**Background**

A brand of robotic pool cleaners has its machines built under contract. Each cleaner needs a sealed, submersible drive motor unit that turns its brush rollers and tracks through toothed belts. Dealers exchange the unit whole. The brand's warranty bench opens returned units to find out why they failed.

**Goals**

- Give 2.2 N m continuously at 44 rpm, in both directions, and 5 N m for some seconds.
- Draw no more than 25 W at that rated point.
- Carry a belt pull of 100 N at the shaft's tip.
- Stay dry inside at 3 m depth (IP68) and last in chlorinated pool water.
- Open and close again with hand tools, with nothing destroyed.
- Suit a production of 10,000 a year.

**Constraints**

- Size: within 215 mm high, 170 mm wide and 125 mm along the shaft, the free cable not counted.
- Mass: 1.5 kg at most.
- Pulley: it fits a shaft of 8 mm with two flats 5.5 mm apart, over the last 9 mm.
- Mounting holes, all running crosswise to the shaft:
  - two of 4 mm, 74.5 mm above and 106.5 mm below the shaft's axis, 30.5 mm behind its tip, 8.5 mm to the side away from the cable;
  - two of 5 mm, 47 mm above and 79 mm below the axis, 78.5 mm and 103.5 mm behind the tip, 41 mm toward the cable's side.
- Connection: a flying lead with an eight-contact, A-coded M12 x 1 socket. The cleaner's controller supplies three motor phases from 24 V, limited to 2 A, and 5 V for position sensing. It stops the unit by switching the phases off.

## Design

**What the belt and the water ask**

The rated output is 2.2 N m x 4.6 rad/s = 10 W, so the 25 W supply leaves room for ordinary losses but not for a poor gear. Three loads size the structure:

- 5 N m of reaction torque
- 100 N of belt pull at the shaft's tip
- 0.03 MPa of water pressure, which puts about 350 N on the lid (11,650 mm² inside its seal)

**Turning 24 V into 5 N m**

1. *Motor.* The controller gives three phases and sensor power, so I buy a brushless motor with Hall sensors: 42 mm across, 50 long, 18 W at 3,200 rpm. It gives 0.055 N m at 1 A and 0.11 N m at the 2 A limit.

2. *Ratio.* 3,200 / 44 asks for about 72:1. Three spur stages give it: 12:48 at module 0.5, 12:54 at module 0.6 and 14:56 at module 0.8.
   - A worm is simpler, but at about 40% efficiency it needs 5 / (72 x 0.4) = 0.17 N m from a motor that has 0.11.
   - Two spur stages of 8.5:1 on 12-tooth pinions need a last wheel of 82 mm at module 0.8, wider than the 79 mm between the rear box's walls. With three, the largest wheel is 46 mm.

3. *Torque budget.* I allow 36% loss in teeth, bearings and seals. Rated load then asks 2.2 / (72 x 0.64) = 0.048 N m, against 0.055. Peak asks 0.108, against 0.11.

4. *Teeth.* The last mesh carries 5 / 0.0224 = 223 N at peak. By Lewis that is 223 / (7 x 0.8 x 0.28) = 142 MPa at the sintered pinion's root; its grade must be set to carry that, reversing, before release. The small pinions have a positive profile shift and their wheels the same negative one, so centre distances stay standard.

**Folding the train into the room between the mounts**

5. *Layout.* The lower rear mounting point lies 25 mm further back than the upper one, so the deep room is low. The motor goes there, 40 mm below the output shaft. Above it the case's back slopes forward at 34 degrees.

6. *Frame.* Two 2.5 mm steel plates stand 17 mm apart on four spacers and hold every gear axis. Bores in the moulded case would be simpler, but shrinkage would then set the centre distances. Each plate's seats are bored in one set-up.

7. *Gear supports.* The first cluster turns in two oil-filled bronze bushes. The second runs on a fixed, hardened 4.95 mm spindle held in both plates. A moulded shroud keeps the grease in and the wires out.

8. *Seat in the case.* Four screws hold the front plate on moulded posts. The posts stand about 60 mm from their common centre, so the reaction is 5,000 / (4 x 60) = 21 N each.

**Carrying the belt pull in the water**

9. *Outer bearing.* A ball bearing behind the seals would stay dry, but even with the seals moved out into the sleeve's place it would lie 23.3 mm from the belt's load and only 28.6 mm from the inner bearing: 100 x 51.9 / 28.6 = 181 N. A solid bronze sleeve in front of the seals sees 100 x 51.9 / 36.9 = 141 N. With the gear's share at peak it carries about 190 N, or 3 MPa.

10. *Shaft.* It is 316 stainless, cold-drawn. Even a round of 5.5 mm, the size across its flats, would see 16 x 5,000 / (π x 5.5³) = 153 MPa in shear at peak. The belt's 100 N, 9 mm out from the flats' root, adds 32 x 900 / (π x 5.5³) = 55 MPa in bending. Together that is 271 MPa, against a yield of 380. The inner end runs in a flanged ball bearing.

**Four ways in for water**

11. *Case and lid.* Both are PBT-GF30. Aluminium of the same walls would turn about 0.33 kg into 0.58 kg and take the unit past 1.5 kg.

12. *Lid seal.* A radial ring round an oval loses 12% of its 2.5 mm cord for every 0.3 mm of moulding error. I use a face seal: the ledge is 1.85 mm deep, so the screws squeeze the cord by 26% whatever the ovals' sizes. Welding the lid would seal as well, but the bench could not open it.

13. *Shaft exit.* A bushing of CW602N brass, screwed to the front plate, carries the sleeve, two lip seals and two O-rings. The rings seal in the lid's reamed 22.6 mm bore. The lid's screw holes are 4.8 mm for 4.2 mm screws, so the lid centres itself on the bushing. Its hub rests on the bushing's flange, which supports the lid's middle against the water. The bushing's head stands in the water, where ordinary CW617N brass can lose zinc. CW602N resists that, but costs more by the bar.

14. *Holding the hub down.* A nut would need a thread and a spanner over the shaft. A stainless clip slides into a groove in the bushing and snaps behind a 0.65 mm catch. A thumb pushes it back.

15. *Cable.* It enters through an M16 gland in a hexagonal surround that stops it turning. A ferrite clamps round it outside.

**Wires past the gears**

16. The cable's cores and the motor's leads rise in two sleeved looms above the rear plate's edge, one between case ribs and one in a clip on the shroud. They plug into a junction board that faces the lid, so the drive lifts out after one plug and four screws. The board is also to filter the Hall signals; the parts for that aren't in the model yet.

**Making 10,000 a year**

- Case, lid, shroud: injection moulded. The case has a slide on each side, and pins on one of them form all its side holes.
- Plates, clip: stamped. The plates' seats are bored and reamed afterwards.
- Foam pad: die cut. Junction board: etched and soldered.
- First wheel, cluster gear, output gear: pressed, sintered, hardened, filled with oil.
- Motor pinion and second pinion: turned and hobbed from 16MnCr5, case-hardened. The spindle is turned from the same steel, hardened and ground.
- Shaft, bushing, sleeve, spacers: turned from bar. The shaft's seal land is ground and polished.
- Bought: motor, ball bearing, bushes, washers, circlip, seals, screws, gland, connectors, cable, ferrite, desiccant, label.

**Assembly**

1. Fit gland, cable, board, foam pad and desiccant in the case.
2. Press a bush and the spindle into the rear plate; add spacers and the motor with its bonded pinion.
3. Add the first cluster, output shaft, cluster gear and shroud, greasing each mesh.
4. Build the bushing with seals, sleeve and rings on the front plate. Close the gears with it, over a cap on the shaft's flats.
5. Lower the drive in, screw it to the posts and plug it in.
6. Fit the lid, six screws and the clip. Test for leaks.

Service runs backwards from step 6; pressed and bonded parts stay together.

**Check against the brief**

| Target | Verdict |
|---|---|
| 2.2 N m at 44 rpm, both ways | torque met: 0.048 of 0.055 N m; continuous running needs a temperature test, as about 11 W of heat must leave the sealed plastic case |
| 5 N m for seconds | to be tested: 0.108 of 0.11 N m leaves almost nothing for a stiff seal |
| 25 W | met: 0.048 of 0.055 N m takes about 0.87 A, and 24 V x 0.87 A = 21 W |
| 100 N belt pull | static strength met: 271 of 380 MPa in the shaft with peak torque; fatigue at the flats' root is to be worked out, and the sleeve's wear at 3 MPa in water tested |
| Dry at 3 m | to be tested |
| Chlorinated water | to be tested: the bushing's brass resists the loss of zinc, but it, the NBR seals and the PBT-GF30 must pass a soak test before release |
| Opens with hand tools | met for the screws; the clip's release, up to 65 N by estimate, is to be tested |
| 10,000 a year | met by the processes above |
| 215 x 170 x 125 mm | met: 193 x 152 x 111, over tabs, gland and the fin on the far side |
| 1.5 kg | met by estimate: 1.3 kg |
| Shaft, mounting holes, M12 | met: 7.96 mm shaft, flats 5.5 mm apart over 9 mm; 4 and 5 mm holes within 0.2 mm of their places; eight-contact, A-coded socket |

Still open:

- The lip seals run on unhardened 316. The surface is slow, 0.018 m/s, but grit can groove it: an endurance run must show that it lasts, or the seal land needs a hard coating.
- The clip's release force depends on small heights. I estimate 40 N, with 17 to 65 N over a lot, still to be tested.

design.py (build123d, millimetres) builds the pieces and their assembly, and ends with product, the parts list, where each made piece names the folder of its shop programs. Its other words: bodies: what moves as one, the first standing still; joins: how the copies of a body hold; joints: a tree, each at 0 in the pose drawn; couples: gears, screws, belts and cables; cables: drawn only; order: each copy with the way it comes from, and how far; show: about six seconds of the product at work; stands: false if it is held, hung or bolted down; mounted: what a wall, door or bench holds; part_of: the larger machine; yearly: how many are made in a year; spec: the ratings, loads, sizes and flows of such a product; drives: what moves each axis; tolerances: datums, sizes and fits that matter, by piece. Part 1 of 2:

FILE: design.py
"""Sealed drive motor unit of a pool cleaner: a brushless motor and a 72:1 spur train in a moulded case.

The unit's own frame: z out along the shaft, y up the lid, x toward the gland, origin in the middle of the lid's face.
"""
from functools import cache
from math import acos, atan2, cos, degrees, hypot, pi, radians, sin, sqrt, tan

from build123d import *


UP = (Align.CENTER, Align.CENTER, Align.MIN)
DOWN = (Align.CENTER, Align.CENTER, Align.MAX)


def polar(radius, angle, centre=(0, 0)):
    return (centre[0] + radius * cos(radians(angle)), centre[1] + radius * sin(radians(angle)))


def bearing_of(a, b):
    return degrees(atan2(b[1] - a[1], b[0] - a[0]))


def about(centre, points):
    return [(centre[0] + x, centre[1] + y) for x, y in points]


def slope(angle):
    return tan(radians(angle))


# Lid
OVAL_A, OVAL_B = 52.5, 81.5
LID_T = 4
EAR_R, SIDE_EAR_BLEND, END_EAR_BLEND = 4.6, 2, 15
SIDE_SCREW, END_SCREW = (49, 50), (-17.5, 79.5)
SIDE_EAR_FEET, END_EAR_FEET = (27, 66), (-3, -26.5)  # y of the side ears' feet on the oval, x of the end ears'
SIDE_SCREWS = [(sx * SIDE_SCREW[0], sy * SIDE_SCREW[1]) for sx in (1, -1) for sy in (1, -1)]
END_SCREWS = [(END_SCREW[0], sy * END_SCREW[1]) for sy in (1, -1)]
LID_SCREWS = SIDE_SCREWS + END_SCREWS
LID_SCREW, FRAME_SCREW, BOARD_SCREW = (4.2, 19), (3.5, 9.5), (2.2, 6.5)  # ISO 7049
TAPPING_HEADS = {4.2: (8, 3.4), 3.5: (6.6, 2.9), 2.2: (4.2, 1.8)}
LID_HOLE_D = 4.8  # lets the lid centre itself on the bushing
OUTPUT = (0, 16)
RECESS_D, RECESS_DEPTH, RECESS_R = 48, 1.5, 0.8
HUB_D, HUB_TOP, HUB_END, HUB_BORE, HUB_LEAD_IN = 28, 1, -10, 22.6, 1  # its inner end, which lies on the bushing's flange
RIB_LENGTH, RIB_W = 40, 2.2
REST_RIB_Y, REST_RIB_H = 19.7, 1.2  # from the shaft
CATCH, RAMP_ANGLE, RAMP_TOE = 0.65, 20, 24.1  # the ramp inside the upper stop rib, its toe measured from the shaft, lets a thumb push the clip back over it
STOP_RIB_Y, STOP_RIB_H = 26.4, REST_RIB_H + CATCH
LUG_L, LUG_H, LUG_PLAY = 1.6, 2.6, 0.3  # at the stop ribs' ends
SPLAYED_RIBS = [((5.5, 49.5), (19.5, 70)), ((6.5, -16.5), (20, -70))]
DATE_MARKS, DATE_MARK_D = [(x, -20.5) for x in (-15.5, 0, 15.5)], 10  # seats of the mould's date inserts
DIMPLE, DIMPLE_D = (0, -62), 4
SPIGOT_WALL, SPIGOT_END = 2.6, -11
INNER_RIB_ANGLES, INNER_RIB_W, INNER_RIB_END = (20, 90, 160, 245, 295), 2, -8.5

# Lid seal: a face seal. The screws draw the lid down on the case's lip, which squeezes a 2.5 cord 26% on the ledge behind it
CORD, LIP, GLAND_W, REBATE = 2.5, 1.1, 3.3, 1.85
SPIGOT_INSET = LIP + GLAND_W  # the spigot backs the cord against the water and stands 0.6 clear of the case's wall

# Case
WALL, OVAL_WALL = 3.2, 3.8
DRAFT, SMALL_DRAFT = 1, 0.6
SLIDE_X = 20  # the two sides beyond this are drawn sideways
FLANGE_BACK, BOSS_BACK, OVAL_BACK, BACK = -6.5, -24, -31, -96
BOX_X, BOX_TOP, BOX_BOTTOM = 42.5, 50, -54
TOP_FALL, BOTTOM_RISE, BOX_EDGE_R = 1, 2, 3  # top and bottom lean in toward the side walls
KNEE_Y, BACK_SLOPE, KNEE_R = 8, 34, 12
STEP_X, STEP_BOTTOM, STEP_BACK, STEP_R = 14.5, -78.3, -55, 7
KNOB_Y, KNOB_R, KNOB_BACK = -61.5, 8.5, -66.5
FRONT_TAB_X, FRONT_TAB_T, FRONT_TAB_Y, FRONT_TAB_BACK = -7, 3, 96.5, -30
FRONT_HOLE_Y, FRONT_HOLE_Z, FRONT_HOLE_D = 90.5, -15.5, 4
REAR_TAB_X, REAR_TAB_T, REAR_TAB_Y, REAR_TAB_W = 42, 2.4, 70, 16
REAR_TABS = {1: (-54, 21), -1: (-79, 25)}  # side in y: z of the tab's front, x of its gusset's toe
REAR_HOLE_Y, REAR_HOLE_IN, REAR_HOLE_D = 63, 9.5, 5
GUSSET_T = 2.5
FOOT_TIP, FOOT_D, FOOT_FIN_T, FOOT_ROOT_Y = (-88, -63.3, -64.5), 4.6, 2.4, -30
GLAND_Y, GLAND_Z, GLAND_AF, SURROUND_AF, SURROUND_H = 25.5, -46, 20, 27, 3
GLAND_HOLE_D, GLAND_SEAT_D, GLAND_SEAT_DEPTH = 16.2, 19.9, 1.15  # for an M16 gland and its O-ring 16 x 1.5
PILOT_D, PILOT_DEPTH, PILOT_MOUTH_D = 3.5, 17.5, 4.5
WEB_CORE, WEB_CORE_D = (43, 51), 3  # keeps the side bosses' webs thin
OVAL_FLOOR, FLOOR = OVAL_BACK + WALL, BACK + WALL
ROOM_X, ROOM_TOP, ROOM_BOTTOM, ROOM_R, FLOOR_R = 39.7, 47.4, -52, 2.5, 1.5  # the rear room at the oval's floor
GATE_RECESS_D, GATE_RECESS_DEPTH, GATE_DOME_D = 12, 1, 13.6  # sinks the sprue's scar below the back; a dome inside keeps the wall even
LABEL_Y, LABEL_Z = (-47, 24), (-71, -91)

# Clip
CLIP_T, CLIP_W, CLIP_R = 1.2, 37, 1.2
CLIP_TOP, CLIP_FLANGE = 26, 8.3  # outside of the closed end, from the shaft; its height
CLIP_KNEE, CLIP_TIP, CLIP_TIP_ANGLE = -22.5, 4.5, 30
SLOT_W, MOUTH_W, MOUTH_Y, CLIP_CORNER = 19.8, 23.5, -18.5, 0.6

# Bushing, sleeve and seals
BUSH_D, BUSH_TOP, BUSH_BORE = 22.5, 5, 9
CLIP_GROOVE_D, CLIP_GROOVE = 19.5, (REST_RIB_H - 0.2, REST_RIB_H + CLIP_T + 0.1)
CLIP_LEAD_IN = 0.45  # chamfer under the head, which draws the fork into the groove
RING_GROOVE_D, RING_GROOVE_W, RING_Z = 19.4, 2.6, (-2, -5.8)  # for O-rings 19 x 2
BUSH_SHOULDER, BUSH_FLANGE_D, BUSH_FLANGE_T, BUSH_SPIGOT_D, BUSH_PCD = HUB_END, 36, 6, 20, 29
BUSH_SCREW_ANGLE = 100  # keeps the heads clear of the second wheel
BUSH_SCREWS = [polar(BUSH_PCD / 2, BUSH_SCREW_ANGLE + 120 * k) for k in range(3)]
SLEEVE_D, SLEEVE_L, SLEEVE_TOP, SLEEVE_PRESS = 17, 8.5, 4.2, 0.03  # solid bronze, as it runs in the water
SLEEVE_CHAMFER = 0.3
SLEEVE_LIMITS = (0.028, 0.042)  # over SLEEVE_D, in an H7 seat
SEAL_D, SEAL_W, SEAL_SEAT = 16, 5, -15  # radial shaft seals 8 x 16 x 5

# Gear train: teeth of pinion and wheel, module, the pinion's profile shift
STAGE_1, STAGE_2, STAGE_3 = (12, 48, 0.5, 0.4), (12, 54, 0.6, 0.4), (14, 56, 0.8, 0.3)
PRESSURE_ANGLE, PINION_THINNED, WHEEL_THINNED = 20, 0.03, 0.09  # 0.12 of backlash in each mesh
CENTRES = [(z1 + z2) * m / 2 for z1, z2, m, _ in (STAGE_1, STAGE_2, STAGE_3)]
MOTOR, FIRST_BEARING = (0, -24), 160
FIRST = polar(CENTRES[0], FIRST_BEARING, MOTOR)
SPAN = hypot(FIRST[0] - OUTPUT[0], FIRST[1] - OUTPUT[1])
SECOND = polar(CENTRES[2], bearing_of(OUTPUT, FIRST) + degrees(acos((CENTRES[2] ** 2 + SPAN ** 2 - CENTRES[1] ** 2) / (2 * CENTRES[2] * SPAN))), OUTPUT)
JOURNAL_D, SPIGOT_PLAY, PRESS = 4, 0.03, 0.02
RUNNING_PLAY, SHAFT_PLAY = 0.05, 0.04  # over 0.03 is left when pressing has closed a flanged bush by 0.016 and the sleeve by 0.007
FLANGE_BUSH_D, FLANGE_BUSH_L, FLANGE_BUSH_RIM, FLANGE_BUSH_T = 7, 3, 9, 1

# Gear plates and what lies between them
PLATE_T, PLATE_GAP, PLATE_X, PLATE_Y, PLATE_R = 2.5, 17, 32, (-48, 42), 7
FRONT_PLATE = BUSH_SHOULDER - BUSH_FLANGE_T - PLATE_T  # z of its inner face
DECK = FRONT_PLATE - PLATE_GAP  # z of the rear plate's inner face; the heights below count from it
SPACERS = [(sx * (PLATE_X - PLATE_R), y) for sx in (1, -1) for y in (PLATE_Y[0] + PLATE_R, PLATE_Y[1] - PLATE_R)]
SPACER_D, SPACER_SPIGOT_D, SPACER_SPIGOT_L = 9, 6, 2.2  # the spigots line the plates up
M3, M3_CLEAR, M4, SCREW_L = 3, 3.4, 4, 8
PAN_HEADS = {M3: (5.6, 2.4), M4: (8, 3.1)}  # ISO 7045
END_FLOAT, JOURNAL_L, NECK_H = 0.4, 3.3, 0.5
CLUSTER = (FLANGE_BUSH_T + END_FLOAT / 2, PLATE_GAP - FLANGE_BUSH_T - END_FLOAT / 2)  # thrust faces of both clusters
FIRST_WHEEL, SECOND_WHEEL, OUTPUT_WHEEL = (3.3, 7.3), (11.2, CLUSTER[1] - NECK_H), (2.8, 9.8)
FIRST_HUB_D, NECK_D, BORE_LEAD_IN = 5.5, 8, 0.3
FIRST_HUB_LIMITS = (0.015, 0.023)  # over FIRST_HUB_D: ISO 286 r6, in the first wheel's H6 bore
SPINDLE_D, SPINDLE_END_D, SPINDLE_END_L = 5, 4, 2.3  # held in both plates; the cluster gear runs on it
SPINDLE_COLLAR, SPINDLE_STEP = CLUSTER[0] + NECK_H - END_FLOAT / 2, PLATE_GAP - 0.1
PINION_AT, PINION_L, PINION_CHAMFER = 2.3, 6, 0.4  # the chamfer leads the first wheel into mesh
SHROUD_WALL, SHROUD_H, EYE_D, EYE_WALL = 1.8, PLATE_GAP - 0.1, SPACER_D + 0.2, 1.4  # closes the gear room and keeps the grease in

# The drive's seat in the case: ribs guide the rear plate in, and four screws hold the front plate down on posts
CASE_RIB_X, CASE_RIB_Y, CASE_RIB_TOP, CASE_RIB_W, CASE_RIB_PLAY = 17, (5, -39), DECK + 3, 1.8, 0.2
TOP_POST, BOTTOM_POST = (26.5, 52.5), (20, -57)
POSTS = [(sx * x, y) for x, y in (TOP_POST, BOTTOM_POST) for sx in (1, -1)]
POST_D, POST_PILOT_D, POST_PILOT_DEPTH, POST_HOLE_D = 7.6, 2.9, 8.5, 3.8
PLATE_EAR = 5.5  # metal round a post's screw

# Output shaft
SHAFT_D = 8
SHAFT_TIP, SHAFT_AF, SHAFT_FLAT_L, SHAFT_ANGLE = 15, 5.5, 9, 6
CENTRE_HOLE = 1.7  # depth of the 60 degree centre in the tip

# The shaft's inner end, with its gear and bearing
SEAT_D, SEAT_AF, SEAT_PLAY, COLLAR_D = 10, 8.4, 0.08, 12
BEARING_D, BEARING_W, BEARING_FLANGE_D, BEARING_FLANGE_T = 16, 5, 18, 1.1  # F688
BEARING_JOURNAL_D = SHAFT_D + 0.005  # k5; the outer ring, whose load stands still, slips into an H7 seat
COLLAR_AT, SHAFT_END = BEARING_FLANGE_T + 0.5, BEARING_FLANGE_T - BEARING_W - 0.6
GEAR_HUB_D, GEAR_HUB_TOP, GEAR_HUB_R = 15, 12.3, 0.6
GEAR_HOLES, GEAR_HOLE_D = [polar(14, 30 + 60 * k) for k in range(6)], 8
E_CLIP_D, E_CLIP_T, E_CLIP_AT = 8, 1, GEAR_HUB_TOP + 0.2  # DIN 6799
THRUST_T = 1
SEAT_TOP = PLATE_GAP - THRUST_T - END_FLOAT

# Motor, with its Hall sensors under its rear cover; its pad, and the desiccant beside it
MOTOR_D, MOTOR_L, MOTOR_COVER, MOTOR_PILOT_D, MOTOR_PCD = 42, 50, 10, 17, 32
MOTOR_FACE = DECK - PLATE_T
MOTOR_SCREWS = [polar(MOTOR_PCD / 2, FIRST_BEARING + 45 + 90 * k) for k in range(4)]
LEAD_ANGLE, LEAD_OUTLET = FIRST_BEARING - 45, (MOTOR_D / 2 + 1.5, 0, 6 - MOTOR_L)
ROTOR_D, ROTOR_TAIL = 5, 2
STUB_D, STUB_AF, STUB_PLAY = 3, 2.5, 0.03  # the pinion slides on a D-shaped seat: the flat drives it, and retaining compound fills the play
STUB_FLAT = STUB_AF - STUB_D / 2  # from the axis
PAD_D, PAD_BORE, PAD_T = 28, 14, 7
SACHET = (22, 12, 20)

# Junction board, on the oval's floor and open to the lid's side
BOARD_AT, BOARD_T, BOARD_X, BOARD_Y, BOARD_R = (0, 54), 1.6, 21, (-4, 14), 3  # its origin lies between the two rows of pins
BOARD_HOLES, BOARD_HOLE_D = [(17, 9), (-17, 9)], 2.7
BOARD_BOSS_D, BOARD_BOSS_H, BOARD_PILOT_D, BOARD_PILOT_DEPTH = 5, 5.5, 1.8, 6
BOARD_FACE = OVAL_FLOOR + BOARD_BOSS_H + BOARD_T
WAYS, PH_PITCH, HEADER_H, PLUG_H = 8, 2, 6, 8  # JST PH
HEADER_X = 10  # the cable's header on the gland's side, the motor's on the other

# Two sleeved looms rise to the board beside the gear plates: the cable's between two case ribs, the motor's in a clip on the shroud
LOOM_D, LOOM_GRIP, LOOM_Y, LOOM_END, CORE_D = 4.4, 4.2, PLATE_Y[1] + 2.6, FRONT_PLATE, 1.1
LOOM_CLIP_H, LOOM_CLIP_WALL, LOOM_CLIP_MOUTH = 7, 1.2, 3.6

# Cable set
CABLE_D, GLAND_L, GLAND_THREAD_L, GLAND_NUT_T = 6, 19.5, 8, 2.8
FERRITE = (32.5, 20.5, 23)
BOOT_Z, BOOT_L = 7, 31

LEAN, TILT = 28, 8
TURNED = Rot(0, -TILT, 0) * Rot(90 - LEAN, 0, 0)
POSE = Pos(0, 0, -(TURNED * Pos(REAR_TAB_X - REAR_TAB_T, -REAR_TAB_Y, REAR_TABS[-1][0] - REAR_TAB_W)).position.Z) * TURNED
FERRITE_PLACE = Pos(104.8, -82.8, FERRITE[2] / 2 + 0.5) * Rot(0, 0, 47) * Rot(0, 2, 0)
PLUG_PLACE = Pos(19.2, -102.5, 0.3) * Rot(0, 0, 3) * Rot(0, -1.5, 0)
GLAND_PLACE = Pos(BOX_X, GLAND_Y, GLAND_Z) * Rot(0, 90 + DRAFT, 0)  # square to the wall's drafted inside
GLAND_WALL = BOX_X - ROOM_X + (OVAL_FLOOR - GLAND_Z) * slope(DRAFT)


def oval(inset, z):
    """The lid's oval, made smaller all round, at height z."""
    with BuildSketch(Plane.XY.offset(z)) as s:
        Ellipse(OVAL_A - inset, OVAL_B - inset)
    return s.sketch


def tangent_point(centre, radius, point, side):
    return polar(radius, bearing_of(centre, point) + side * degrees(acos(radius / hypot(point[0] - centre[0], point[1] - centre[1]))), centre)


def ears():
    """The six pointed ears round the lid screws."""
    side_feet = [(OVAL_A * sqrt(1 - (y / OVAL_B) ** 2), y) for y in SIDE_EAR_FEET]
    end_feet = [(x, OVAL_B * sqrt(1 - (x / OVAL_A) ** 2)) for x in END_EAR_FEET]
    with BuildSketch() as s:
        for centre, (a, b), flips in ((SIDE_SCREW, side_feet, (1, -1)), (END_SCREW, end_feet, (1,))):
            start, end = tangent_point(centre, EAR_R, a, 1), tangent_point(centre, EAR_R, b, -1)
            tip = polar(EAR_R, bearing_of(start, end) - 90, centre)
            inner = [(0.97 * x, 0.97 * y) for x, y in (b, a)]
            for sx in flips:
                for sy in (1, -1):
                    p = [(sx * x, sy * y) for x, y in (end, b, *inner, a, start, tip)]
                    with BuildLine():
                        Polyline(*p[:-1])
                        ThreePointArc(p[-2], p[-1], p[0])
                    make_face()
    return s.sketch


def before(z):
    """All that lies in front of a rear face at z, which leans by the draft where the slides form it."""
    with BuildPart() as p:
        with BuildSketch(Plane.XZ):
            rise = z + 40 * slope(DRAFT)
            Polygon((-SLIDE_X, z), (SLIDE_X, z), (SLIDE_X + 40, rise), (SLIDE_X + 40, 5), (-SLIDE_X - 40, 5), (-SLIDE_X - 40, rise), align=None)
        extrude(amount=110, both=True)
    return p.part


def box_side(x, top, bottom, back, front, corner_r, knee_r, draft):
    """The rear box seen from the side: a flat back below the knee, a sloping one above it."""
    knee = KNEE_Y - (back - BACK) * slope(BACK_SLOPE / 2)
    shoulder = back + (top - knee) * slope(BACK_SLOPE)
    with BuildSketch(Plane.YZ.offset(x)) as s:
        Polygon((bottom, back), (knee, back), (top, shoulder), (top + (front - shoulder) * slope(draft), front), (bottom - (front - back) * slope(draft), front), align=None)
        low = s.vertices().sort_by(Axis.Y)[:3]
        fillet(low.sort_by(Axis.X)[0], corner_r)
        fillet([v for v in s.vertices() if hypot(v.X - knee, v.Y - back) < 0.01 or hypot(v.X - top, v.Y - shoulder) < 0.01], knee_r)
    return s.sketch


def u_section(centre_y, radius, to_y, z):
    """A half round that runs on straight to to_y."""
    with BuildSketch(Plane.XY.offset(z)) as s:
        with BuildLine():
            ThreePointArc((-radius, centre_y), (0, centre_y - radius), (radius, centre_y))
            Polyline((radius, centre_y), (radius, to_y), (-radius, to_y), (-radius, centre_y))
        make_face()
    return s.sketch


def step_body(inset, front):
    """The rounded step under the rear box; with an inset, the pocket in it."""
    with BuildPart() as p:
        with BuildSketch(Plane.XY.offset(front)):
            with Locations((0, STEP_BOTTOM + inset)):
                Rectangle(2 * (STEP_X - inset), 32, align=(Align.CENTER, Align.MIN))
        extrude(amount=STEP_BACK + inset - front, taper=DRAFT)
        fillet(p.edges().group_by(Axis.Z)[0].sort_by(Axis.Y)[0], STEP_R - inset)
        fillet([e for e in p.edges() if abs(e.center().X) > 5 and e.center().Z < front - 1 and e.center().Y < STEP_BOTTOM + 25], 1 if inset else 2)
    return p.part


def knob_body(inset):
    front, back = STEP_BACK + inset + 1, KNOB_BACK + inset
    with BuildPart() as p:
        loft([u_section(KNOB_Y, KNOB_R - inset, BOX_BOTTOM + 6, front), u_section(KNOB_Y, KNOB_R - inset - (front - back) * slope(DRAFT), BOX_BOTTOM + 6, back)])
        fillet(p.edges().group_by(Axis.Z)[0].sort_by(Axis.Y)[:3], 1 if inset else 2)
    return p.part


def rear_tab_front(side):
    """The plane of a rear tab's front; it leans for the slide."""
    return Plane((REAR_TAB_X, 0, REAR_TABS[side][0]), x_dir=(1, 0, -slope(SMALL_DRAFT)), z_dir=(slope(SMALL_DRAFT), 0, 1))


def rear_tab(side):
    (z, toe), x, root = REAR_TABS[side], REAR_TAB_X - REAR_TAB_T, side * 44
    wall_y = BOX_TOP if side > 0 else -BOX_BOTTOM
    with BuildPart() as p:
        with BuildSketch(Plane.XZ.offset(-root)):
            Polygon((x - 0.2, z + 1), (x, z - REAR_TAB_W), (REAR_TAB_X, z - REAR_TAB_W), (REAR_TAB_X, z + 1), align=None)
        extrude(amount=REAR_TAB_Y - abs(root), dir=(0, side, 0))
        with BuildSketch(Plane.XY.offset(z + 1)):
            Polygon(*[(x + 1, side * REAR_TAB_Y), (x - 0.3, side * REAR_TAB_Y), (toe, side * (wall_y - 0.5)), (toe, root), (x + 1, root)][::side], align=None)
        extrude(amount=-GUSSET_T - 1)  # gusset
        split(bisect_by=rear_tab_front(side), keep=Keep.BOTTOM)
    return p.part


@cache
def case_outside():
    """The case as one solid, before it is hollowed and pierced."""
    with BuildPart() as front:
        loft([oval(0, -LID_T), oval((-LID_T - OVAL_BACK + 1) * slope(DRAFT), OVAL_BACK - 1)])
        add(before(OVAL_BACK), mode=Mode.INTERSECT)
    with BuildPart() as flange:
        extrude(Pos(0, 0, -LID_T) * ears(), amount=LID_T + 1, dir=(0, 0, -1))
        add(before(FLANGE_BACK), mode=Mode.INTERSECT)
    with BuildPart() as bosses:
        for x, y in SIDE_SCREWS:
            side, r = (1 if x > 0 else -1), EAR_R - 0.1
            with BuildSketch(Plane.XY.offset(-LID_T)):
                with BuildLine():
                    a, b = [(x + side * r * sin(radians(2)), y + k * r * cos(radians(2))) for k in (1, -1)]
                    ThreePointArc(a, (x + side * r, y), b)
                    Polyline(b, (b[0] - side * 15, b[1] - 15 * slope(2)), (a[0] - side * 15, a[1] + 15 * slope(2)), a)
                make_face()
            extrude(amount=BOSS_BACK)
        with BuildSketch(Plane.XY.offset(-LID_T)):
            with Locations(*END_SCREWS):
                Circle(EAR_R - 0.1)
        extrude(amount=BOSS_BACK, taper=SMALL_DRAFT)
        add(before(BOSS_BACK), mode=Mode.INTERSECT)
    with BuildPart() as box:
        lean = (BOX_X - SLIDE_X) * slope(SMALL_DRAFT)
        middle = (BOX_TOP, BOX_BOTTOM, BACK)
        outer = (BOX_TOP - TOP_FALL, BOX_BOTTOM + BOTTOM_RISE, BACK + lean)
        loft([box_side(x, *sizes, BOSS_BACK + 2, BOX_EDGE_R + 1, KNEE_R, DRAFT) for x, sizes in ((-BOX_X, outer), (-SLIDE_X, middle), (SLIDE_X, middle), (BOX_X, outer))], ruled=True)
        fillet([e for e in box.edges() if abs(abs(e.center().X) - BOX_X) < 0.01 and e.center().Z < BOSS_BACK], BOX_EDGE_R)
    with BuildPart() as p:
        add([front.part, flange.part, bosses.part, box.part, step_body(0, OVAL_BACK + 1), knob_body(0)])
        for side in (1, -1):
            # front tab, with a gusset in the plane of the flange
            with BuildSketch(Plane.XY.offset(-LID_T)):
                with Locations((FRONT_TAB_X - FRONT_TAB_T / 2, side * (FRONT_TAB_Y - 9))):
                    Rectangle(FRONT_TAB_T + 0.4, 18)
            extrude(amount=FRONT_TAB_BACK + LID_T, taper=SMALL_DRAFT)
            with BuildSketch(Plane.XY.offset(-LID_T)):
                x = FRONT_TAB_X - FRONT_TAB_T
                Polygon(*[(x + 1, side * FRONT_TAB_Y), (x - 1.5, side * FRONT_TAB_Y), (x - 9, side * 83), (x + 1, side * 78)][::side], align=None)
            extrude(amount=FLANGE_BACK + LID_T)
            add(rear_tab(side))
        # foot on the far side: a bead on the edge of a fin
        x, y, z = FOOT_TIP
        root = -SLIDE_X
        with BuildSketch(Plane.XY.offset(z)):
            with BuildLine():
                r = FOOT_D / 2
                Polyline((x, y + r), (root, y + r + (root - x) * slope(SMALL_DRAFT)), (root, y), (x - r, y))
                CenterArc((x, y), r, 90, 90)
            make_face()
        revolve(axis=Axis(FOOT_TIP, (1, 0, 0)))
        for at_x, top in ((root, FOOT_ROOT_Y), (1 - BOX_X, FOOT_ROOT_Y), (x, y + 3.5)):
            half = FOOT_FIN_T / 2 + (at_x - x) * slope(SMALL_DRAFT)
            with BuildSketch(Plane.YZ.offset(at_x)):
                Polygon((y, z - half), (top, z - half), (top, z + half), (y, z + half), align=None)
        loft(ruled=True)
        # surround that keeps the gland from turning
        with BuildSketch(Plane(GLAND_PLACE).offset(-2)):
            RegularPolygon(SURROUND_AF / 2, 6, major_radius=False)
        extrude(amount=SURROUND_H + 2)
        with BuildSketch(Plane(GLAND_PLACE)):
            RegularPolygon(GLAND_AF / 2 + 0.2, 6, major_radius=False)
        extrude(amount=SURROUND_H + 1, mode=Mode.SUBTRACT)
        with Locations((*MOTOR, BACK)):
            Cone(GATE_RECESS_D / 2, GATE_RECESS_D / 2 - GATE_RECESS_DEPTH, GATE_RECESS_DEPTH, align=UP, mode=Mode.SUBTRACT)
    return p.part


def plate_outline(inset=0):
    with BuildSketch() as s:
        with Locations((0, sum(PLATE_Y) / 2)):
            RectangleRounded(2 * (PLATE_X - inset), PLATE_Y[1] - PLATE_Y[0] - 2 * inset, PLATE_R - inset)
    return s.sketch


@cache
def case_room():
    """The inside of the case, which the core forms: seal rebate, oval with its posts, rear box with its ribs, and the holes in the bosses."""
    with BuildPart() as box:
        low = ROOM_BOTTOM + BOTTOM_RISE
        half = [(SLIDE_X, ROOM_BOTTOM), (ROOM_X - 3.5, low - 0.3), (ROOM_X, low + 6.5), (ROOM_X, ROOM_TOP - TOP_FALL - 0.4), (SLIDE_X, ROOM_TOP)]  # its corners stay inside the oval
        with BuildSketch(Plane.XY.offset(OVAL_FLOOR)) as plan:
            Polygon(*half, *[(-x, y) for x, y in half[::-1]], align=None)
            fillet([v for v in plan.vertices() if abs(v.X) > SLIDE_X + 1], ROOM_R)
        extrude(amount=BACK - OVAL_FLOOR, taper=DRAFT)
        extrude(box_side(0, ROOM_TOP - 0.4, BOX_BOTTOM, FLOOR, OVAL_FLOOR + 1, 1, KNEE_R - WALL, 3), amount=BOX_X, both=True, mode=Mode.INTERSECT)
        fillet([e for e in box.edges().group_by(Axis.Z)[0] if e.center().Y < 0], FLOOR_R)
        # ribs that guide the rear gear plate all round; two of the upper ones pinch the cable's loom by their draft
        with BuildSketch(Plane.XY.offset(CASE_RIB_TOP)):
            with Locations(*[(sx * (PLATE_X + CASE_RIB_PLAY + 5), y) for sx in (1, -1) for y in CASE_RIB_Y]):
                Rectangle(10, CASE_RIB_W)
            upper = [-CASE_RIB_X] + [HEADER_X + sx * (LOOM_D + CASE_RIB_W) / 2 for sx in (1, -1)]
            with Locations(*[(x, PLATE_Y[1] + CASE_RIB_PLAY + 5) for x in upper], *[(sx * CASE_RIB_X, PLATE_Y[0] - CASE_RIB_PLAY - 5) for sx in (1, -1)]):
                Rectangle(CASE_RIB_W, 10)
        extrude(amount=BACK - CASE_RIB_TOP, taper=-SMALL_DRAFT, mode=Mode.SUBTRACT)
        extrude(Pos(0, 0, CASE_RIB_TOP - 2.5) * plate_outline(), amount=3, taper=-30)  # their lead-in
    with BuildPart() as p:
        loft([oval(LIP, -LID_T), oval(LIP + REBATE * slope(DRAFT), -LID_T - REBATE)])
        loft([oval(OVAL_WALL, -LID_T - REBATE), oval(OVAL_WALL + (-LID_T - REBATE - OVAL_FLOOR) * slope(SMALL_DRAFT), OVAL_FLOOR)])
        add([box.part, step_body(WALL, OVAL_FLOOR), knob_body(WALL)])
        with Locations((*MOTOR, FLOOR)):
            Cone(GATE_DOME_D / 2, GATE_DOME_D / 2 - GATE_RECESS_DEPTH, GATE_RECESS_DEPTH, align=UP, mode=Mode.SUBTRACT)
        # posts of the drive, bosses of the board, and a rib under the board's plugs
        for places, outside, top, pilot, depth in ((POSTS, POST_D, FRONT_PLATE, POST_PILOT_D, POST_PILOT_DEPTH),
                                                   (about(BOARD_AT, BOARD_HOLES), BOARD_BOSS_D, BOARD_FACE - BOARD_T, BOARD_PILOT_D, BOARD_PILOT_DEPTH)):
            with Locations(*[(x, y, OVAL_FLOOR) for x, y in places]):
                Cone(outside / 2 + (top - OVAL_FLOOR) * slope(DRAFT), outside / 2, top - OVAL_FLOOR, align=UP, mode=Mode.SUBTRACT)
                Cone(outside / 2 + 0.7, outside / 2, 0.7, align=UP, mode=Mode.SUBTRACT)
            with Locations(*[(x, y, top) for x, y in places]):
                Cone(pilot / 2 - depth * slope(SMALL_DRAFT), pilot / 2, depth, align=DOWN)
                Cone(pilot / 2 - 0.1, pilot / 2 + 0.3, 0.5, align=DOWN)
        with BuildSketch(Plane.XY.offset(OVAL_FLOOR)):
            with Locations((BOARD_AT[0], BOARD_AT[1] + BOARD_Y[0] + CASE_RIB_W / 2)):
                Rectangle(2 * (BOARD_X - BOARD_R), CASE_RIB_W)
        extrude(amount=BOARD_BOSS_H, taper=DRAFT, mode=Mode.SUBTRACT)
        for x, y in LID_SCREWS:
            with Locations((x, y, -LID_T)):
                Cone(PILOT_D / 2 - 0.1, PILOT_D / 2 + 0.1, PILOT_DEPTH, align=DOWN)
                Cone(PILOT_D / 2, PILOT_MOUTH_D / 2, 0.8, align=DOWN)
        with Locations(*[(sx * WEB_CORE[0], sy * WEB_CORE[1], -LID_T) for sx in (1, -1) for sy in (1, -1)]):
            Cone(WEB_CORE_D / 2 - 0.2, WEB_CORE_D / 2, PILOT_DEPTH, align=DOWN)
    return p.part


@cache
def case_side_holes():
    """The holes along x, which the pins of the gland side's slide form."""
    with BuildPart() as p:
        for side in (1, -1):
            with Locations(Pos(FRONT_TAB_X - FRONT_TAB_T / 2, side * FRONT_HOLE_Y, FRONT_HOLE_Z) * Rot(0, 90, 0)):
                Cylinder(FRONT_HOLE_D / 2, FRONT_TAB_T + 1)
            with Locations(Pos(REAR_TAB_X - REAR_TAB_T / 2, side * REAR_HOLE_Y, REAR_TABS[side][0] - REAR_HOLE_IN) * Rot(0, 90, 0)):
                Cylinder(REAR_HOLE_D / 2, REAR_TAB_T + 1)
        with Locations(GLAND_PLACE):
            Cylinder(GLAND_HOLE_D / 2, GLAND_WALL + 1, align=DOWN)
            Cylinder(GLAND_SEAT_D / 2, GLAND_SEAT_DEPTH, align=DOWN)
    return p.part


def make_case():
    with BuildPart() as p:
        add(case_outside())
        add(case_room(), mode=Mode.SUBTRACT)
        add(case_side_holes(), mode=Mode.SUBTRACT)
    return p.part


def make_lid():
    with BuildPart() as p:
        with BuildSketch() as plan:
            add(oval(0, 0))
            add(ears())
            fillet([v for v in plan.vertices() if any(abs(abs(v.Y) - y) < 0.01 for y in SIDE_EAR_FEET)], SIDE_EAR_BLEND)
            fillet([v for v in plan.vertices() if abs(v.X - END_EAR_FEET[1]) < 0.01], END_EAR_BLEND)
        extrude(amount=-LID_T)
        fillet(p.edges().group_by(Axis.Z)[-1], 1.1)
        # spigot with a lead-in for the case, and ribs from it to the hub
        seat, inside = SPIGOT_INSET, SPIGOT_INSET + SPIGOT_WALL
        loft([oval(seat, -LID_T), oval(seat + 0.06, SPIGOT_END + 1.2), oval(seat + 0.7, SPIGOT_END)], ruled=True)
        loft([oval(inside + 0.1, -LID_T), oval(inside, SPIGOT_END)], mode=Mode.SUBTRACT)
        with BuildPart():
            with BuildSketch(Plane.XY.offset(-LID_T)):
                for angle in INNER_RIB_ANGLES:
                    with Locations(polar(HUB_D / 2 + 44, angle, OUTPUT)):
                        Rectangle(90, INNER_RIB_W, rotation=angle)
            extrude(amount=INNER_RIB_END + LID_T, taper=DRAFT)
            extrude(oval(inside - 1, -LID_T), amount=SPIGOT_END, mode=Mode.INTERSECT)
        # dished seat and hub for the bushing
        with Locations((*OUTPUT, -LID_T)):
            Cone(RECESS_D / 2 + 1, RECESS_D / 2 + 4, RECESS_DEPTH, align=DOWN)
        with BuildPart(mode=Mode.SUBTRACT) as dish:
            with Locations(OUTPUT):
                Cylinder(RECESS_D / 2, RECESS_DEPTH, align=DOWN)
            fillet(dish.edges().sort_by(Axis.Z)[0], RECESS_R)
        with Locations(OUTPUT):
            Cone(HUB_D / 2 - 0.2, HUB_D / 2, -HUB_END, align=DOWN)
        with Locations((*OUTPUT, HUB_TOP)):
            Cylinder(HUB_D / 2, HUB_TOP + RECESS_DEPTH, align=DOWN)
            Cylinder(HUB_BORE / 2, HUB_TOP - HUB_END, align=DOWN, mode=Mode.SUBTRACT)
        with Locations((*OUTPUT, HUB_END)):
            Cone(HUB_BORE / 2 + 0.5, HUB_BORE / 2, HUB_LEAD_IN, align=UP, mode=Mode.SUBTRACT)
        # the clip rests on two ribs and snaps in between two higher ones, whose end lugs guide it
        for y, height in ((REST_RIB_Y, REST_RIB_H), (STOP_RIB_Y, STOP_RIB_H)):
            with Locations(*[(OUTPUT[0], OUTPUT[1] + side * y, height) for side in (1, -1)]):
                Box(RIB_LENGTH, RIB_W, height + RECESS_DEPTH, align=DOWN)
        toe = OUTPUT[1] + RAMP_TOE
        crest = toe + CATCH / slope(RAMP_ANGLE)
        with BuildSketch(Plane.YZ.offset(OUTPUT[0])):
            Polygon((toe, 0), (crest, 0), (crest, STOP_RIB_H), (toe, STOP_RIB_H), align=None)
        extrude(amount=CLIP_W / 2, both=True)
        with BuildSketch(Plane.YZ.offset(OUTPUT[0])):
            Polygon((toe, REST_RIB_H), (crest, STOP_RIB_H), (toe, STOP_RIB_H), align=None)
        extrude(amount=CLIP_W / 2 + LUG_PLAY, both=True, mode=Mode.SUBTRACT)  # ramp
        with Locations(*[(OUTPUT[0] + sx * (CLIP_W / 2 + LUG_PLAY + LUG_L / 2), OUTPUT[1] + sy * STOP_RIB_Y, 0) for sx in (1, -1) for sy in (1, -1)]):
            Box(LUG_L, RIB_W, LUG_H, align=UP)
        with BuildSketch():
            with Locations(*DATE_MARKS):
                Circle(DATE_MARK_D / 2)
        extrude(amount=-0.3, mode=Mode.SUBTRACT)
        with Locations(DIMPLE):
            Cone(DIMPLE_D / 2 - 0.5, DIMPLE_D / 2, 0.6, align=DOWN, mode=Mode.SUBTRACT)
            Cone(0.9, 0.6, 0.6, align=DOWN)
        with BuildSketch(Plane.XY.offset(-0.3)):
            for a, b in SPLAYED_RIBS:
                for side in (1, -1):
                    with Locations((side * (a[0] + b[0]) / 2, (a[1] + b[1]) / 2)):
                        RectangleRounded(hypot(b[0] - a[0], b[1] - a[1]) + 1, 2.4, 0.8, rotation=90 + side * (bearing_of(a, b) - 90))
        extrude(amount=0.8)
        with Locations(*LID_SCREWS):
            Hole(LID_HOLE_D / 2)
    return p.part


def make_clip():
    t, r, a = CLIP_T, CLIP_R, CLIP_TIP_ANGLE
    with BuildPart() as p:
        with BuildSketch(Plane.YZ):
            with BuildLine():
                top, knee = (CLIP_TOP - t - r, t + r), (CLIP_KNEE, t + r)
                tip = [polar(CLIP_TIP, 180 - a, polar(k, 270 - a, knee)) for k in (r, r + t)]
                Polyline(polar(r, 0, top), (CLIP_TOP - t, CLIP_FLANGE), (CLIP_TOP, CLIP_FLANGE), polar(r + t, 0, top))
                Polyline(polar(r, 270 - a, knee), *tip, polar(r + t, 270 - a, knee))
                for k in (r, r + t):
                    CenterArc(top, k, 270, 90)
                    CenterArc(knee, k, 270 - a, a)
                    Line(polar(k, 270, top), polar(k, 270, knee))
            make_face()
        extrude(amount=CLIP_W / 2, both=True)
        with BuildSketch(Plane.XY.offset(-1)) as fork:
            Circle(SLOT_W / 2)
            Rectangle(SLOT_W, 35, align=(Align.CENTER, Align.MAX))
            with Locations((0, MOUTH_Y)):
                Rectangle(MOUTH_W, 20, align=(Align.CENTER, Align.MAX))
            fillet([v for v in fork.vertices() if abs(v.Y - MOUTH_Y) < 0.01], CLIP_CORNER)
        extrude(amount=8, mode=Mode.SUBTRACT)
    return p.part


def turned(*points):
    """A half section (radius, z) to revolve about z."""
    with BuildSketch(Plane.XZ) as s:
        Polygon(*points, align=None)
    return s.sketch


def bushing_outside():
    """(radius, z) from the head's face to the spigot's end."""
    r, flange, spigot, back = BUSH_D / 2, BUSH_FLANGE_D / 2, (BUSH_SPIGOT_D - SPIGOT_PLAY) / 2, BUSH_SHOULDER - BUSH_FLANGE_T
    low, high = CLIP_GROOVE
    clip = [(r, high + CLIP_LEAD_IN), (r - CLIP_LEAD_IN, high), (CLIP_GROOVE_D / 2, high), (CLIP_GROOVE_D / 2, low), (r, low)]
    grooves = [(RING_GROOVE_D / 2, z + RING_GROOVE_W / 2, z - RING_GROOVE_W / 2) for z in RING_Z]
    return [(r - 0.6, BUSH_TOP), (r, BUSH_TOP - 0.6), *clip, *[q for root, a, b in grooves for q in ((r, a), (root, a), (root, b), (r, b))],
            (r, BUSH_SHOULDER), (flange - 0.4, BUSH_SHOULDER), (flange, BUSH_SHOULDER - 0.4), (flange, back + 0.4), (flange - 0.4, back), (spigot, back), (spigot, FRONT_PLATE + 0.4), (spigot - 0.4, FRONT_PLATE)]


def bushing_inside():
    """(radius, z) from the head's face inward: the sleeve's seat, the seals' seat, the shaft's way."""
    sleeve, seal, step = SLEEVE_D / 2, SEAL_D / 2, SLEEVE_TOP - SLEEVE_L
    return [(sleeve + 0.3, BUSH_TOP), (sleeve, BUSH_TOP - 0.5), (sleeve, step), (seal + 0.2, step), (seal, step - 0.5), (seal, SEAL_SEAT), (BUSH_BORE / 2, SEAL_SEAT), (BUSH_BORE / 2, FRONT_PLATE)]


def make_bushing():
    with BuildPart() as p:
        revolve(turned(*bushing_outside(), *bushing_inside()[::-1]))
        with Locations(*[(x, y, BUSH_SHOULDER) for x, y in BUSH_SCREWS]):
            Cylinder(M3 / 2, BUSH_FLANGE_T, align=DOWN, mode=Mode.SUBTRACT)
    return p.part


def pressed_edge(r, z0, z1, way):
    """(radius, z) up a sintered wall at r with a lead-in at each end; way points into the metal. Each lead-in ends in a flat, for the punch."""
    return [(r + way * 0.5, z0), (r + way * 0.2, z0 + 0.25), (r, z0 + 0.25), (r, z1 - 0.25), (r + way * 0.2, z1 - 0.25), (r + way * 0.5, z1)]


def make_sleeve():
    r, c = (SLEEVE_D + SLEEVE_PRESS) / 2, SLEEVE_CHAMFER
    with BuildPart() as p:
        revolve(turned((0, 0), (r - c, 0), (r, c), (r, SLEEVE_L - c), (r - c, SLEEVE_L), (0, SLEEVE_L)))
        revolve(cut_bore(SHAFT_D, 0, SLEEVE_L), mode=Mode.SUBTRACT)
    return p.part


def shaft_outline(stock=0):
    """(radius, z) from the tip to the inner end; z counts from the rear plate. Stock is left on both journals for grinding."""
    front, rear, seat, tip = (SHAFT_D - SHAFT_PLAY) / 2 + stock, BEARING_JOURNAL_D / 2 + stock, (SEAT_D - SEAT_PLAY) / 2, SHAFT_TIP - DECK
    groove = E_CLIP_AT + E_CLIP_T + 0.05
    return [(front - 0.6 - stock, tip), (front, tip - 0.6 - stock), (front, SEAT_TOP), (seat - 0.3, SEAT_TOP), (seat, SEAT_TOP - 0.3),
            (seat, groove), (E_CLIP_D / 2, groove), (E_CLIP_D / 2, E_CLIP_AT), (seat, E_CLIP_AT), (seat, OUTPUT_WHEEL[0]), (COLLAR_D / 2, OUTPUT_WHEEL[0]), (COLLAR_D / 2, COLLAR_AT),
            (seat, COLLAR_AT), (seat, BEARING_FLANGE_T), (rear, BEARING_FLANGE_T), (rear, SHAFT_END + 0.5 + stock), (rear - 0.5 - stock, SHAFT_END)]


# Pairs of flats: size across them, from, to
SHAFT_FLATS = [(SHAFT_AF, SHAFT_TIP - DECK - SHAFT_FLAT_L, SHAFT_TIP - DECK), (SEAT_AF - SEAT_PLAY, OUTPUT_WHEEL[0], SEAT_TOP)]


def make_shaft():
    with BuildPart() as p:
        revolve(turned((0, SHAFT_TIP - DECK - CENTRE_HOLE), (CENTRE_HOLE * slope(30), SHAFT_TIP - DECK), *shaft_outline(), (0, SHAFT_END)))
        for across, z0, z1 in SHAFT_FLATS:
            with Locations((0, across / 2 + 2, z0), (0, -across / 2 - 2, z0)):
                Box(COLLAR_D, 4, z1 - z0, align=UP, mode=Mode.SUBTRACT)
    return p.part


@cache
def teeth(count, module, shift, thinned):
    """Outline of an involute spur gear with a tooth on +x."""
    pitch = module * count / 2
    base, tip, root = pitch * cos(radians(PRESSURE_ANGLE)), pitch + module * (1 + shift), pitch - module * (1.25 - shift)

    def involute(r):
        a = acos(min(base / r, 1))
        return tan(a) - a

    def half(r):
        return degrees((pi / 2 + 2 * shift * slope(PRESSURE_ANGLE)) / count - thinned / 2 / pitch + involute(pitch) - involute(r))

    foot = root + module / 4
    start = max(foot, base)
    radii = [start + (tip - start) * (k / 4) ** 1.5 for k in range(5)]
    with BuildSketch() as s:
        with BuildLine():
            for k in range(count):
                a, step = 360 * k / count, 360 / count
                for side in (1, -1):
                    Spline(*[polar(r, a + side * half(r)) for r in radii])
                    if start > foot:
                        Line(polar(foot, a + side * half(foot)), polar(start, a + side * half(start)))
                ThreePointArc(polar(tip, a - half(tip)), polar(tip, a), polar(tip, a + half(tip)))
                ThreePointArc(polar(foot, a + half(foot)), polar(root, a + step / 2), polar(foot, a + step - half(foot)))
        make_face()
    return s.sketch


def pinion_of(stage):
    return teeth(stage[0], stage[2], stage[3], PINION_THINNED)


def wheel_of(stage):
    return teeth(stage[1], stage[2], -stage[3], WHEEL_THINNED)


def meshing(wheel_angle, wheel_at, pinion_at, stage):
    """The angle at which a pinion's teeth lie in the gaps of its wheel."""
    toward = bearing_of(wheel_at, pinion_at)
    return toward + 180 + 180 / stage[0] - (wheel_angle - toward) * stage[1] / stage[0]


def cut_bore(diameter, z0, z1):
    """A half section of a turned bore with a lead-in at each end."""
    r = diameter / 2
    return turned((0, z0), (r + BORE_LEAD_IN, z0), (r, z0 + BORE_LEAD_IN), (r, z1 - BORE_LEAD_IN), (r + BORE_LEAD_IN, z1), (0, z1))


def pressed_bore(diameter, z0, z1):
    return turned((0, z0), *pressed_edge(diameter / 2, z0, z1, 1), (0, z1))


def tip_diameter(stage):
    """Over the teeth of a stage's pinion."""
    count, _, module, shift = stage
    return module * (count + 2 + 2 * shift)


def make_pinion():
    tip, mouth, c = tip_diameter(STAGE_1) / 2, STUB_D / 2 + BORE_LEAD_IN, PINION_CHAMFER
    with BuildPart() as p:
        extrude(pinion_of(STAGE_1), amount=PINION_L)
        revolve(turned((tip - c, PINION_L), (tip + c, PINION_L), (tip + c, PINION_L - 2 * c)), mode=Mode.SUBTRACT)
        with BuildSketch():
            Circle(STUB_D / 2)
            with Locations((STUB_FLAT, 0)):
                Rectangle(STUB_D, STUB_D, align=(Align.MIN, Align.CENTER), mode=Mode.SUBTRACT)
        extrude(amount=PINION_L, mode=Mode.SUBTRACT)
        with Locations(Pos(0, 0, 0), Pos(0, 0, PINION_L) * Rot(180, 0, 0)):
            Cone(mouth, 0, mouth, align=UP, mode=Mode.SUBTRACT)  # lead-ins
    return p.part


def make_first_wheel():
    with BuildPart() as p:
        extrude(Pos(0, 0, FIRST_WHEEL[0]) * wheel_of(STAGE_1), amount=FIRST_WHEEL[1] - FIRST_WHEEL[0])
        revolve(pressed_bore(FIRST_HUB_D, *FIRST_WHEEL), mode=Mode.SUBTRACT)
    return p.part


def journal(end, stock):
    """(radius, z) from a cluster's lower (0) or upper (1) journal's tip to its shoulder."""
    r, z, out = (JOURNAL_D - RUNNING_PLAY) / 2, CLUSTER[end], (-1, 1)[end]
    return [(r - BORE_LEAD_IN, z + out * JOURNAL_L), (r + stock, z + out * (JOURNAL_L - BORE_LEAD_IN - stock)), (r + stock, z)]


def second_pinion_halves(stock=0):
    """(radius, z) from each end to the teeth. The lower half is the first wheel's seat; stock is left for grinding."""
    hub, neck, z = (FIRST_HUB_D + PRESS) / 2, FIRST_HUB_D / 2, CLUSTER[0]
    return ([*journal(0, stock), (hub - BORE_LEAD_IN, z), (hub + stock, z + BORE_LEAD_IN + stock), (hub + stock, FIRST_WHEEL[1])],
            [*journal(1, stock), (neck, CLUSTER[1]), (neck, SECOND_WHEEL[1])])


def spindle_halves(stock=0):
    """(radius, z) from each end to the collar. The lower end is pressed into the rear plate, the upper one slips into the front plate."""
    tight, slip, track = (SPINDLE_END_D + PRESS) / 2, (SPINDLE_END_D - PRESS) / 2, (SPINDLE_D - RUNNING_PLAY) / 2
    tip, lead = PLATE_GAP + SPINDLE_END_L, BORE_LEAD_IN + stock
    return ([(tight - BORE_LEAD_IN, -SPINDLE_END_L), (tight + stock, lead - SPINDLE_END_L), (tight + stock, 0)],
            [(slip - BORE_LEAD_IN, tip), (slip + stock, tip - lead), (slip + stock, SPINDLE_STEP), (track - 0.2, SPINDLE_STEP), (track + stock, SPINDLE_STEP - 0.2 - stock), (track + stock, SPINDLE_COLLAR)])


def make_second_pinion():
    lower, upper = second_pinion_halves()
    with BuildPart() as p:
        revolve(turned((0, lower[0][1]), *lower, *upper[::-1], (0, upper[0][1])))
        extrude(Pos(0, 0, FIRST_WHEEL[1]) * pinion_of(STAGE_2), amount=SECOND_WHEEL[1] - FIRST_WHEEL[1])
    return p.part


def make_spindle():
    lower, upper = spindle_halves()
    with BuildPart() as p:
        revolve(turned((0, lower[0][1]), *lower, (NECK_D / 2, 0), (NECK_D / 2, SPINDLE_COLLAR), *upper[::-1], (0, upper[0][1])))
    return p.part


def make_cluster_gear():
    """The second wheel and the third pinion in one; its oil-filled bore runs on the spindle."""
    foot = CLUSTER[0] + NECK_H
    with BuildPart() as p:
        extrude(Pos(0, 0, foot) * pinion_of(STAGE_3), amount=SECOND_WHEEL[0] - foot)
        extrude(Pos(0, 0, SECOND_WHEEL[0]) * wheel_of(STAGE_2), amount=SECOND_WHEEL[1] - SECOND_WHEEL[0])
        with Locations((0, 0, SECOND_WHEEL[1])):
            Cone(NECK_D / 2 + NECK_H, NECK_D / 2, NECK_H, align=UP)  # thrust boss
        revolve(pressed_bore(SPINDLE_D, foot, CLUSTER[1]), mode=Mode.SUBTRACT)
    return p.part

def seat_hole():
    """The output gear's bore, with the two flats that drive the shaft."""
    with BuildSketch() as s:
        Circle(SEAT_D / 2)
        Rectangle(SEAT_D + 1, SEAT_AF, mode=Mode.INTERSECT)
    return s.sketch


def make_output_gear():
    with BuildPart() as p:
        extrude(Pos(0, 0, OUTPUT_WHEEL[0]) * wheel_of(STAGE_3), amount=OUTPUT_WHEEL[1] - OUTPUT_WHEEL[0])
        with BuildSketch(Plane.XY.offset(OUTPUT_WHEEL[1])):
            Circle(GEAR_HUB_D / 2)
        extrude(amount=GEAR_HUB_TOP - OUTPUT_WHEEL[1])
        fillet(p.edges().filter_by(GeomType.CIRCLE).filter_by(lambda e: abs(e.radius - GEAR_HUB_D / 2) < 0.01).sort_by(Axis.Z)[0], GEAR_HUB_R)
        extrude(seat_hole(), amount=GEAR_HUB_TOP, mode=Mode.SUBTRACT)
        with Locations(*GEAR_HOLES):
            Hole(GEAR_HOLE_D / 2)
        with Locations((0, 0, OUTPUT_WHEEL[0])):
            Cone(SEAT_D / 2 + 0.5, SEAT_D / 2 + 0.2, 0.3, align=UP, mode=Mode.SUBTRACT)  # lead-in
    return p.part


# Seats of the plates, each plate's bored and reamed in one set-up: place, diameter, z of the face that its part comes in by, lead-in there
SEAT_LEAD_IN, SPIGOT_LEAD_IN = 0.3, 0.5  # the larger one clears the R0.4 at the foot of a turned spigot
COMMON_SEATS = [(FIRST, FLANGE_BUSH_D), (SECOND, SPINDLE_END_D)] + [(at, SPACER_SPIGOT_D) for at in SPACERS]
FRONT_SEATS = [(OUTPUT, BUSH_SPIGOT_D, PLATE_T, SPIGOT_LEAD_IN)] + [(*seat, 0, SEAT_LEAD_IN) for seat in COMMON_SEATS]
REAR_SEATS = [(MOTOR, MOTOR_PILOT_D, 0, SPIGOT_LEAD_IN)] + [(*seat, PLATE_T, SEAT_LEAD_IN) for seat in [(OUTPUT, BEARING_D)] + COMMON_SEATS]

# Their punched holes: place, diameter
FRONT_HOLES = [(at, M3_CLEAR) for at in about(OUTPUT, BUSH_SCREWS)] + [(at, POST_HOLE_D) for at in POSTS]
REAR_HOLES = [(at, M3_CLEAR) for at in about(MOTOR, MOTOR_SCREWS)]

# Their corners on the side of +x, from below: x, y, radius. The front plate reaches out to the posts and leaves the board free
REAR_CORNERS = [(PLATE_X, y, PLATE_R) for y in PLATE_Y]
FRONT_CORNERS = [(BOTTOM_POST[0] + PLATE_EAR - 1, BOTTOM_POST[1] - PLATE_EAR, PLATE_EAR), REAR_CORNERS[0],
                 (PLATE_X, TOP_POST[1] + PLATE_EAR, 5), (TOP_POST[0] - PLATE_EAR, TOP_POST[1] + PLATE_EAR, 5), (TOP_POST[0] - PLATE_EAR, PLATE_Y[1], 2)]


def all_corners(half):
    return half + [(-x, y, r) for x, y, r in half[::-1]]


def plate(corners, seats, holes):
    with BuildPart() as p:
        with BuildSketch() as s:
            Polygon(*[(x, y) for x, y, _ in all_corners(corners)], align=None)
            for x, y, r in all_corners(corners):
                fillet(s.vertices().sort_by_distance((x, y, 0))[0], r)
            for at, d, *_ in seats + holes:
                with Locations(at):
                    Circle(d / 2, mode=Mode.SUBTRACT)
        extrude(amount=PLATE_T)
        for at, d, entry, lead_in in seats:
            with Locations(Pos(*at, entry) * Rot(180 if entry else 0, 0, 0)):
                Cone(d / 2 + lead_in, d / 2, lead_in, align=UP, mode=Mode.SUBTRACT)
    return p.part


def make_front_plate():
    return plate(FRONT_CORNERS, FRONT_SEATS, FRONT_HOLES)


def make_rear_plate():
    return plate(REAR_CORNERS, REAR_SEATS, REAR_HOLES)


def shroud_room():
    """What the core forms of the shroud: the gear room and the bores of the four eyes."""
    lean = SHROUD_H * slope(SMALL_DRAFT)
    with BuildPart() as p:
        with BuildSketch(Plane.XY.offset(SHROUD_H)) as plan:
            add(plate_outline(SHROUD_WALL))
            with Locations(*SPACERS):
                Circle(EYE_D / 2 + lean + EYE_WALL, mode=Mode.SUBTRACT)
            fillet(plan.vertices(), 0.8)
        extrude(amount=-SHROUD_H, taper=SMALL_DRAFT)
        with Locations(*SPACERS):
            Cone(EYE_D / 2, EYE_D / 2 + lean, SHROUD_H, align=UP)
    return p.part


def make_shroud():
    """A wall round the gears, between the plates; its eyes sit on the spacers."""
    with BuildPart() as p:
        extrude(Pos(0, 0, SHROUD_H) * plate_outline(), amount=-SHROUD_H, taper=SMALL_DRAFT)
        with BuildSketch(Plane.XY.offset(SHROUD_H)):
            with Locations((-HEADER_X, LOOM_Y)):
                Circle(LOOM_GRIP / 2 + LOOM_CLIP_WALL)
                Rectangle(LOOM_GRIP + 2 * LOOM_CLIP_WALL, LOOM_Y - PLATE_Y[1] + 1, align=(Align.CENTER, Align.MAX))
                Circle(LOOM_GRIP / 2, mode=Mode.SUBTRACT)
                Rectangle(LOOM_CLIP_MOUTH, LOOM_D, align=(Align.CENTER, Align.MIN), mode=Mode.SUBTRACT)
        extrude(amount=-LOOM_CLIP_H, taper=SMALL_DRAFT)  # clip of the motor's loom
        add(shroud_room(), mode=Mode.SUBTRACT)
        with Locations(*SPACERS):
            Cone(EYE_D / 2 + 0.4, EYE_D / 2 - 0.1, 0.5, align=UP, mode=Mode.SUBTRACT)  # lead-ins
    return p.part


def spacer_end():
    """(radius, z) from the lower spigot's end to the shoulder's rim."""
    spigot, r = (SPACER_SPIGOT_D - SPIGOT_PLAY) / 2, SPACER_D / 2
    return [(spigot - 0.3, -SPACER_SPIGOT_L), (spigot, 0.3 - SPACER_SPIGOT_L), (spigot, 0), (r - 0.2, 0), (r, 0.2)]


def make_spacer():
    lower = [(M4 / 2, -SPACER_SPIGOT_L), *spacer_end()]
    with BuildPart() as p:
        revolve(turned(*lower, *[(r, PLATE_GAP - z) for r, z in lower[::-1]]))
    return p.part


def make_board():
    with BuildPart() as p:
        with BuildSketch():
            with Locations((0, sum(BOARD_Y) / 2)):
                RectangleRounded(2 * BOARD_X, BOARD_Y[1] - BOARD_Y[0], BOARD_R)
            with Locations(*BOARD_HOLES):
                Circle(BOARD_HOLE_D / 2, mode=Mode.SUBTRACT)
        extrude(amount=BOARD_T)
    return p.part


def make_pad():
    """Damps the motor's rear end, round its shaft."""
    return ring(PAD_BORE, PAD_D, PAD_T)


def make_motor():
    """The motor's fixed part: end shields with their bearings, the wound stator, and the cover over its Hall sensors. Its face is at z = 0."""
    r, pilot, way, shield = MOTOR_D / 2, (MOTOR_PILOT_D - SPIGOT_PLAY) / 2, ROTOR_D / 2 + 0.03, MOTOR_COVER - MOTOR_L
    with BuildPart() as p:
        revolve(turned((way, 2), (pilot - 0.4, 2), (pilot, 1.6), (pilot, 0), (r - 0.5, 0), (r, -0.5), (r, -7), (r - 0.4, -7), (r - 0.4, shield + 7), (r, shield + 7), (r, shield), (r - 0.4, shield),
                       (r - 0.4, 1 - MOTOR_L), (r - 1.4, -MOTOR_L), (way, -MOTOR_L), (way, shield + 6), (10.4, shield + 6), (10.4, -6), (way, -6)))
        with Locations(*MOTOR_SCREWS):
            Cylinder(M3 / 2, 7, align=DOWN, mode=Mode.SUBTRACT)
        with Locations(Rot(0, 0, LEAD_ANGLE) * Pos(*LEAD_OUTLET)):
            Box(4, 9, 7, align=(Align.MAX, Align.CENTER, Align.CENTER))  # grommet of its loom
    return p.part


def make_rotor():
    """Its front end is the pinion's flatted seat; its rear end stands out of the motor's cover."""
    r, stub, front, shield, back = ROTOR_D / 2, (STUB_D - STUB_PLAY) / 2, PLATE_T + PINION_AT, MOTOR_COVER - MOTOR_L, -MOTOR_L - ROTOR_TAIL
    with BuildPart() as p:
        revolve(turned((0, front + PINION_L), (stub - 0.3, front + PINION_L), (stub, front + PINION_L - 0.3), (stub, front), (r, front), (r, -6.05), (4, -6.05), (4, -9), (10, -9),
                       (10, shield + 9), (4, shield + 9), (4, shield + 6.05), (r, shield + 6.05), (r, back + 0.3), (r - 0.3, back), (0, back)))
        with Locations((STUB_FLAT - STUB_PLAY / 2, 0, front)):
            Box(STUB_D, STUB_D, PINION_L, align=(Align.MIN, Align.CENTER, Align.MIN), mode=Mode.SUBTRACT)
    return p.part


def ring(inside, outside, thickness):
    with BuildPart() as p:
        with BuildSketch():
            Circle(outside / 2)
            Circle(inside / 2, mode=Mode.SUBTRACT)
        extrude(amount=thickness)
    return p.part


def make_flange_bush():
    """Its flange lies on z = 0."""
    r, bore, rim, end = (FLANGE_BUSH_D + PRESS) / 2, JOURNAL_D / 2, FLANGE_BUSH_RIM / 2, FLANGE_BUSH_T - FLANGE_BUSH_L
    with BuildPart() as p:
        revolve(turned((bore, end), (r - 0.2, end), (r, end + 0.2), (r, 0), (rim, 0), (rim, FLANGE_BUSH_T), (bore + 0.2, FLANGE_BUSH_T), (bore, FLANGE_BUSH_T - 0.2)))
    return p.part


def make_thrust_washer():
    return ring(SHAFT_D + 0.1, 14, THRUST_T)


def make_gear_washer():
    return ring(SPINDLE_D + 0.05, 10, THRUST_T)


def make_bearing_inner():
    return ring(SHAFT_D, 10.6, BEARING_W)


def make_bearing_outer():
    r, flange = BEARING_D / 2, BEARING_W - BEARING_FLANGE_T
    with BuildPart() as p:
        revolve(turned((5.35, 0.3), (6.9, 0.3), (6.9, 0), (r - 0.3, 0), (r, 0.3), (r, flange), (BEARING_FLANGE_D / 2, flange), (BEARING_FLANGE_D / 2, BEARING_W), (6.9, BEARING_W), (6.9, BEARING_W - 0.3), (5.35, BEARING_W - 0.3)))
    return p.part


def make_e_clip():
    with BuildPart() as p:
        with BuildSketch():
            Circle(E_CLIP_D)
            Circle(E_CLIP_D / 2, mode=Mode.SUBTRACT)
            Polygon((0, -3.4), (2.2, -3.4), (9, -6), (9, 6), (2.2, 3.4), (0, 3.4), align=None, mode=Mode.SUBTRACT)
        extrude(amount=E_CLIP_T)
    return p.part


def make_lip_seal():
    """Its open side and its lip face the water, toward +z."""
    r, lip = SEAL_D / 2 + 0.1, SHAFT_D / 2 - 0.2
    with BuildPart() as p:
        revolve(turned((4.6, 0), (r - 0.4, 0), (r, 0.6), (r, SEAL_W), (r - 1.2, SEAL_W), (r - 1.2, 1.2), (5.5, 1.2), (5.2, 2.4), (5.7, 3.2), (5.7, 4.3), (4.6, 4.3), (lip, 3.4), (4.3, 2)))
    return p.part
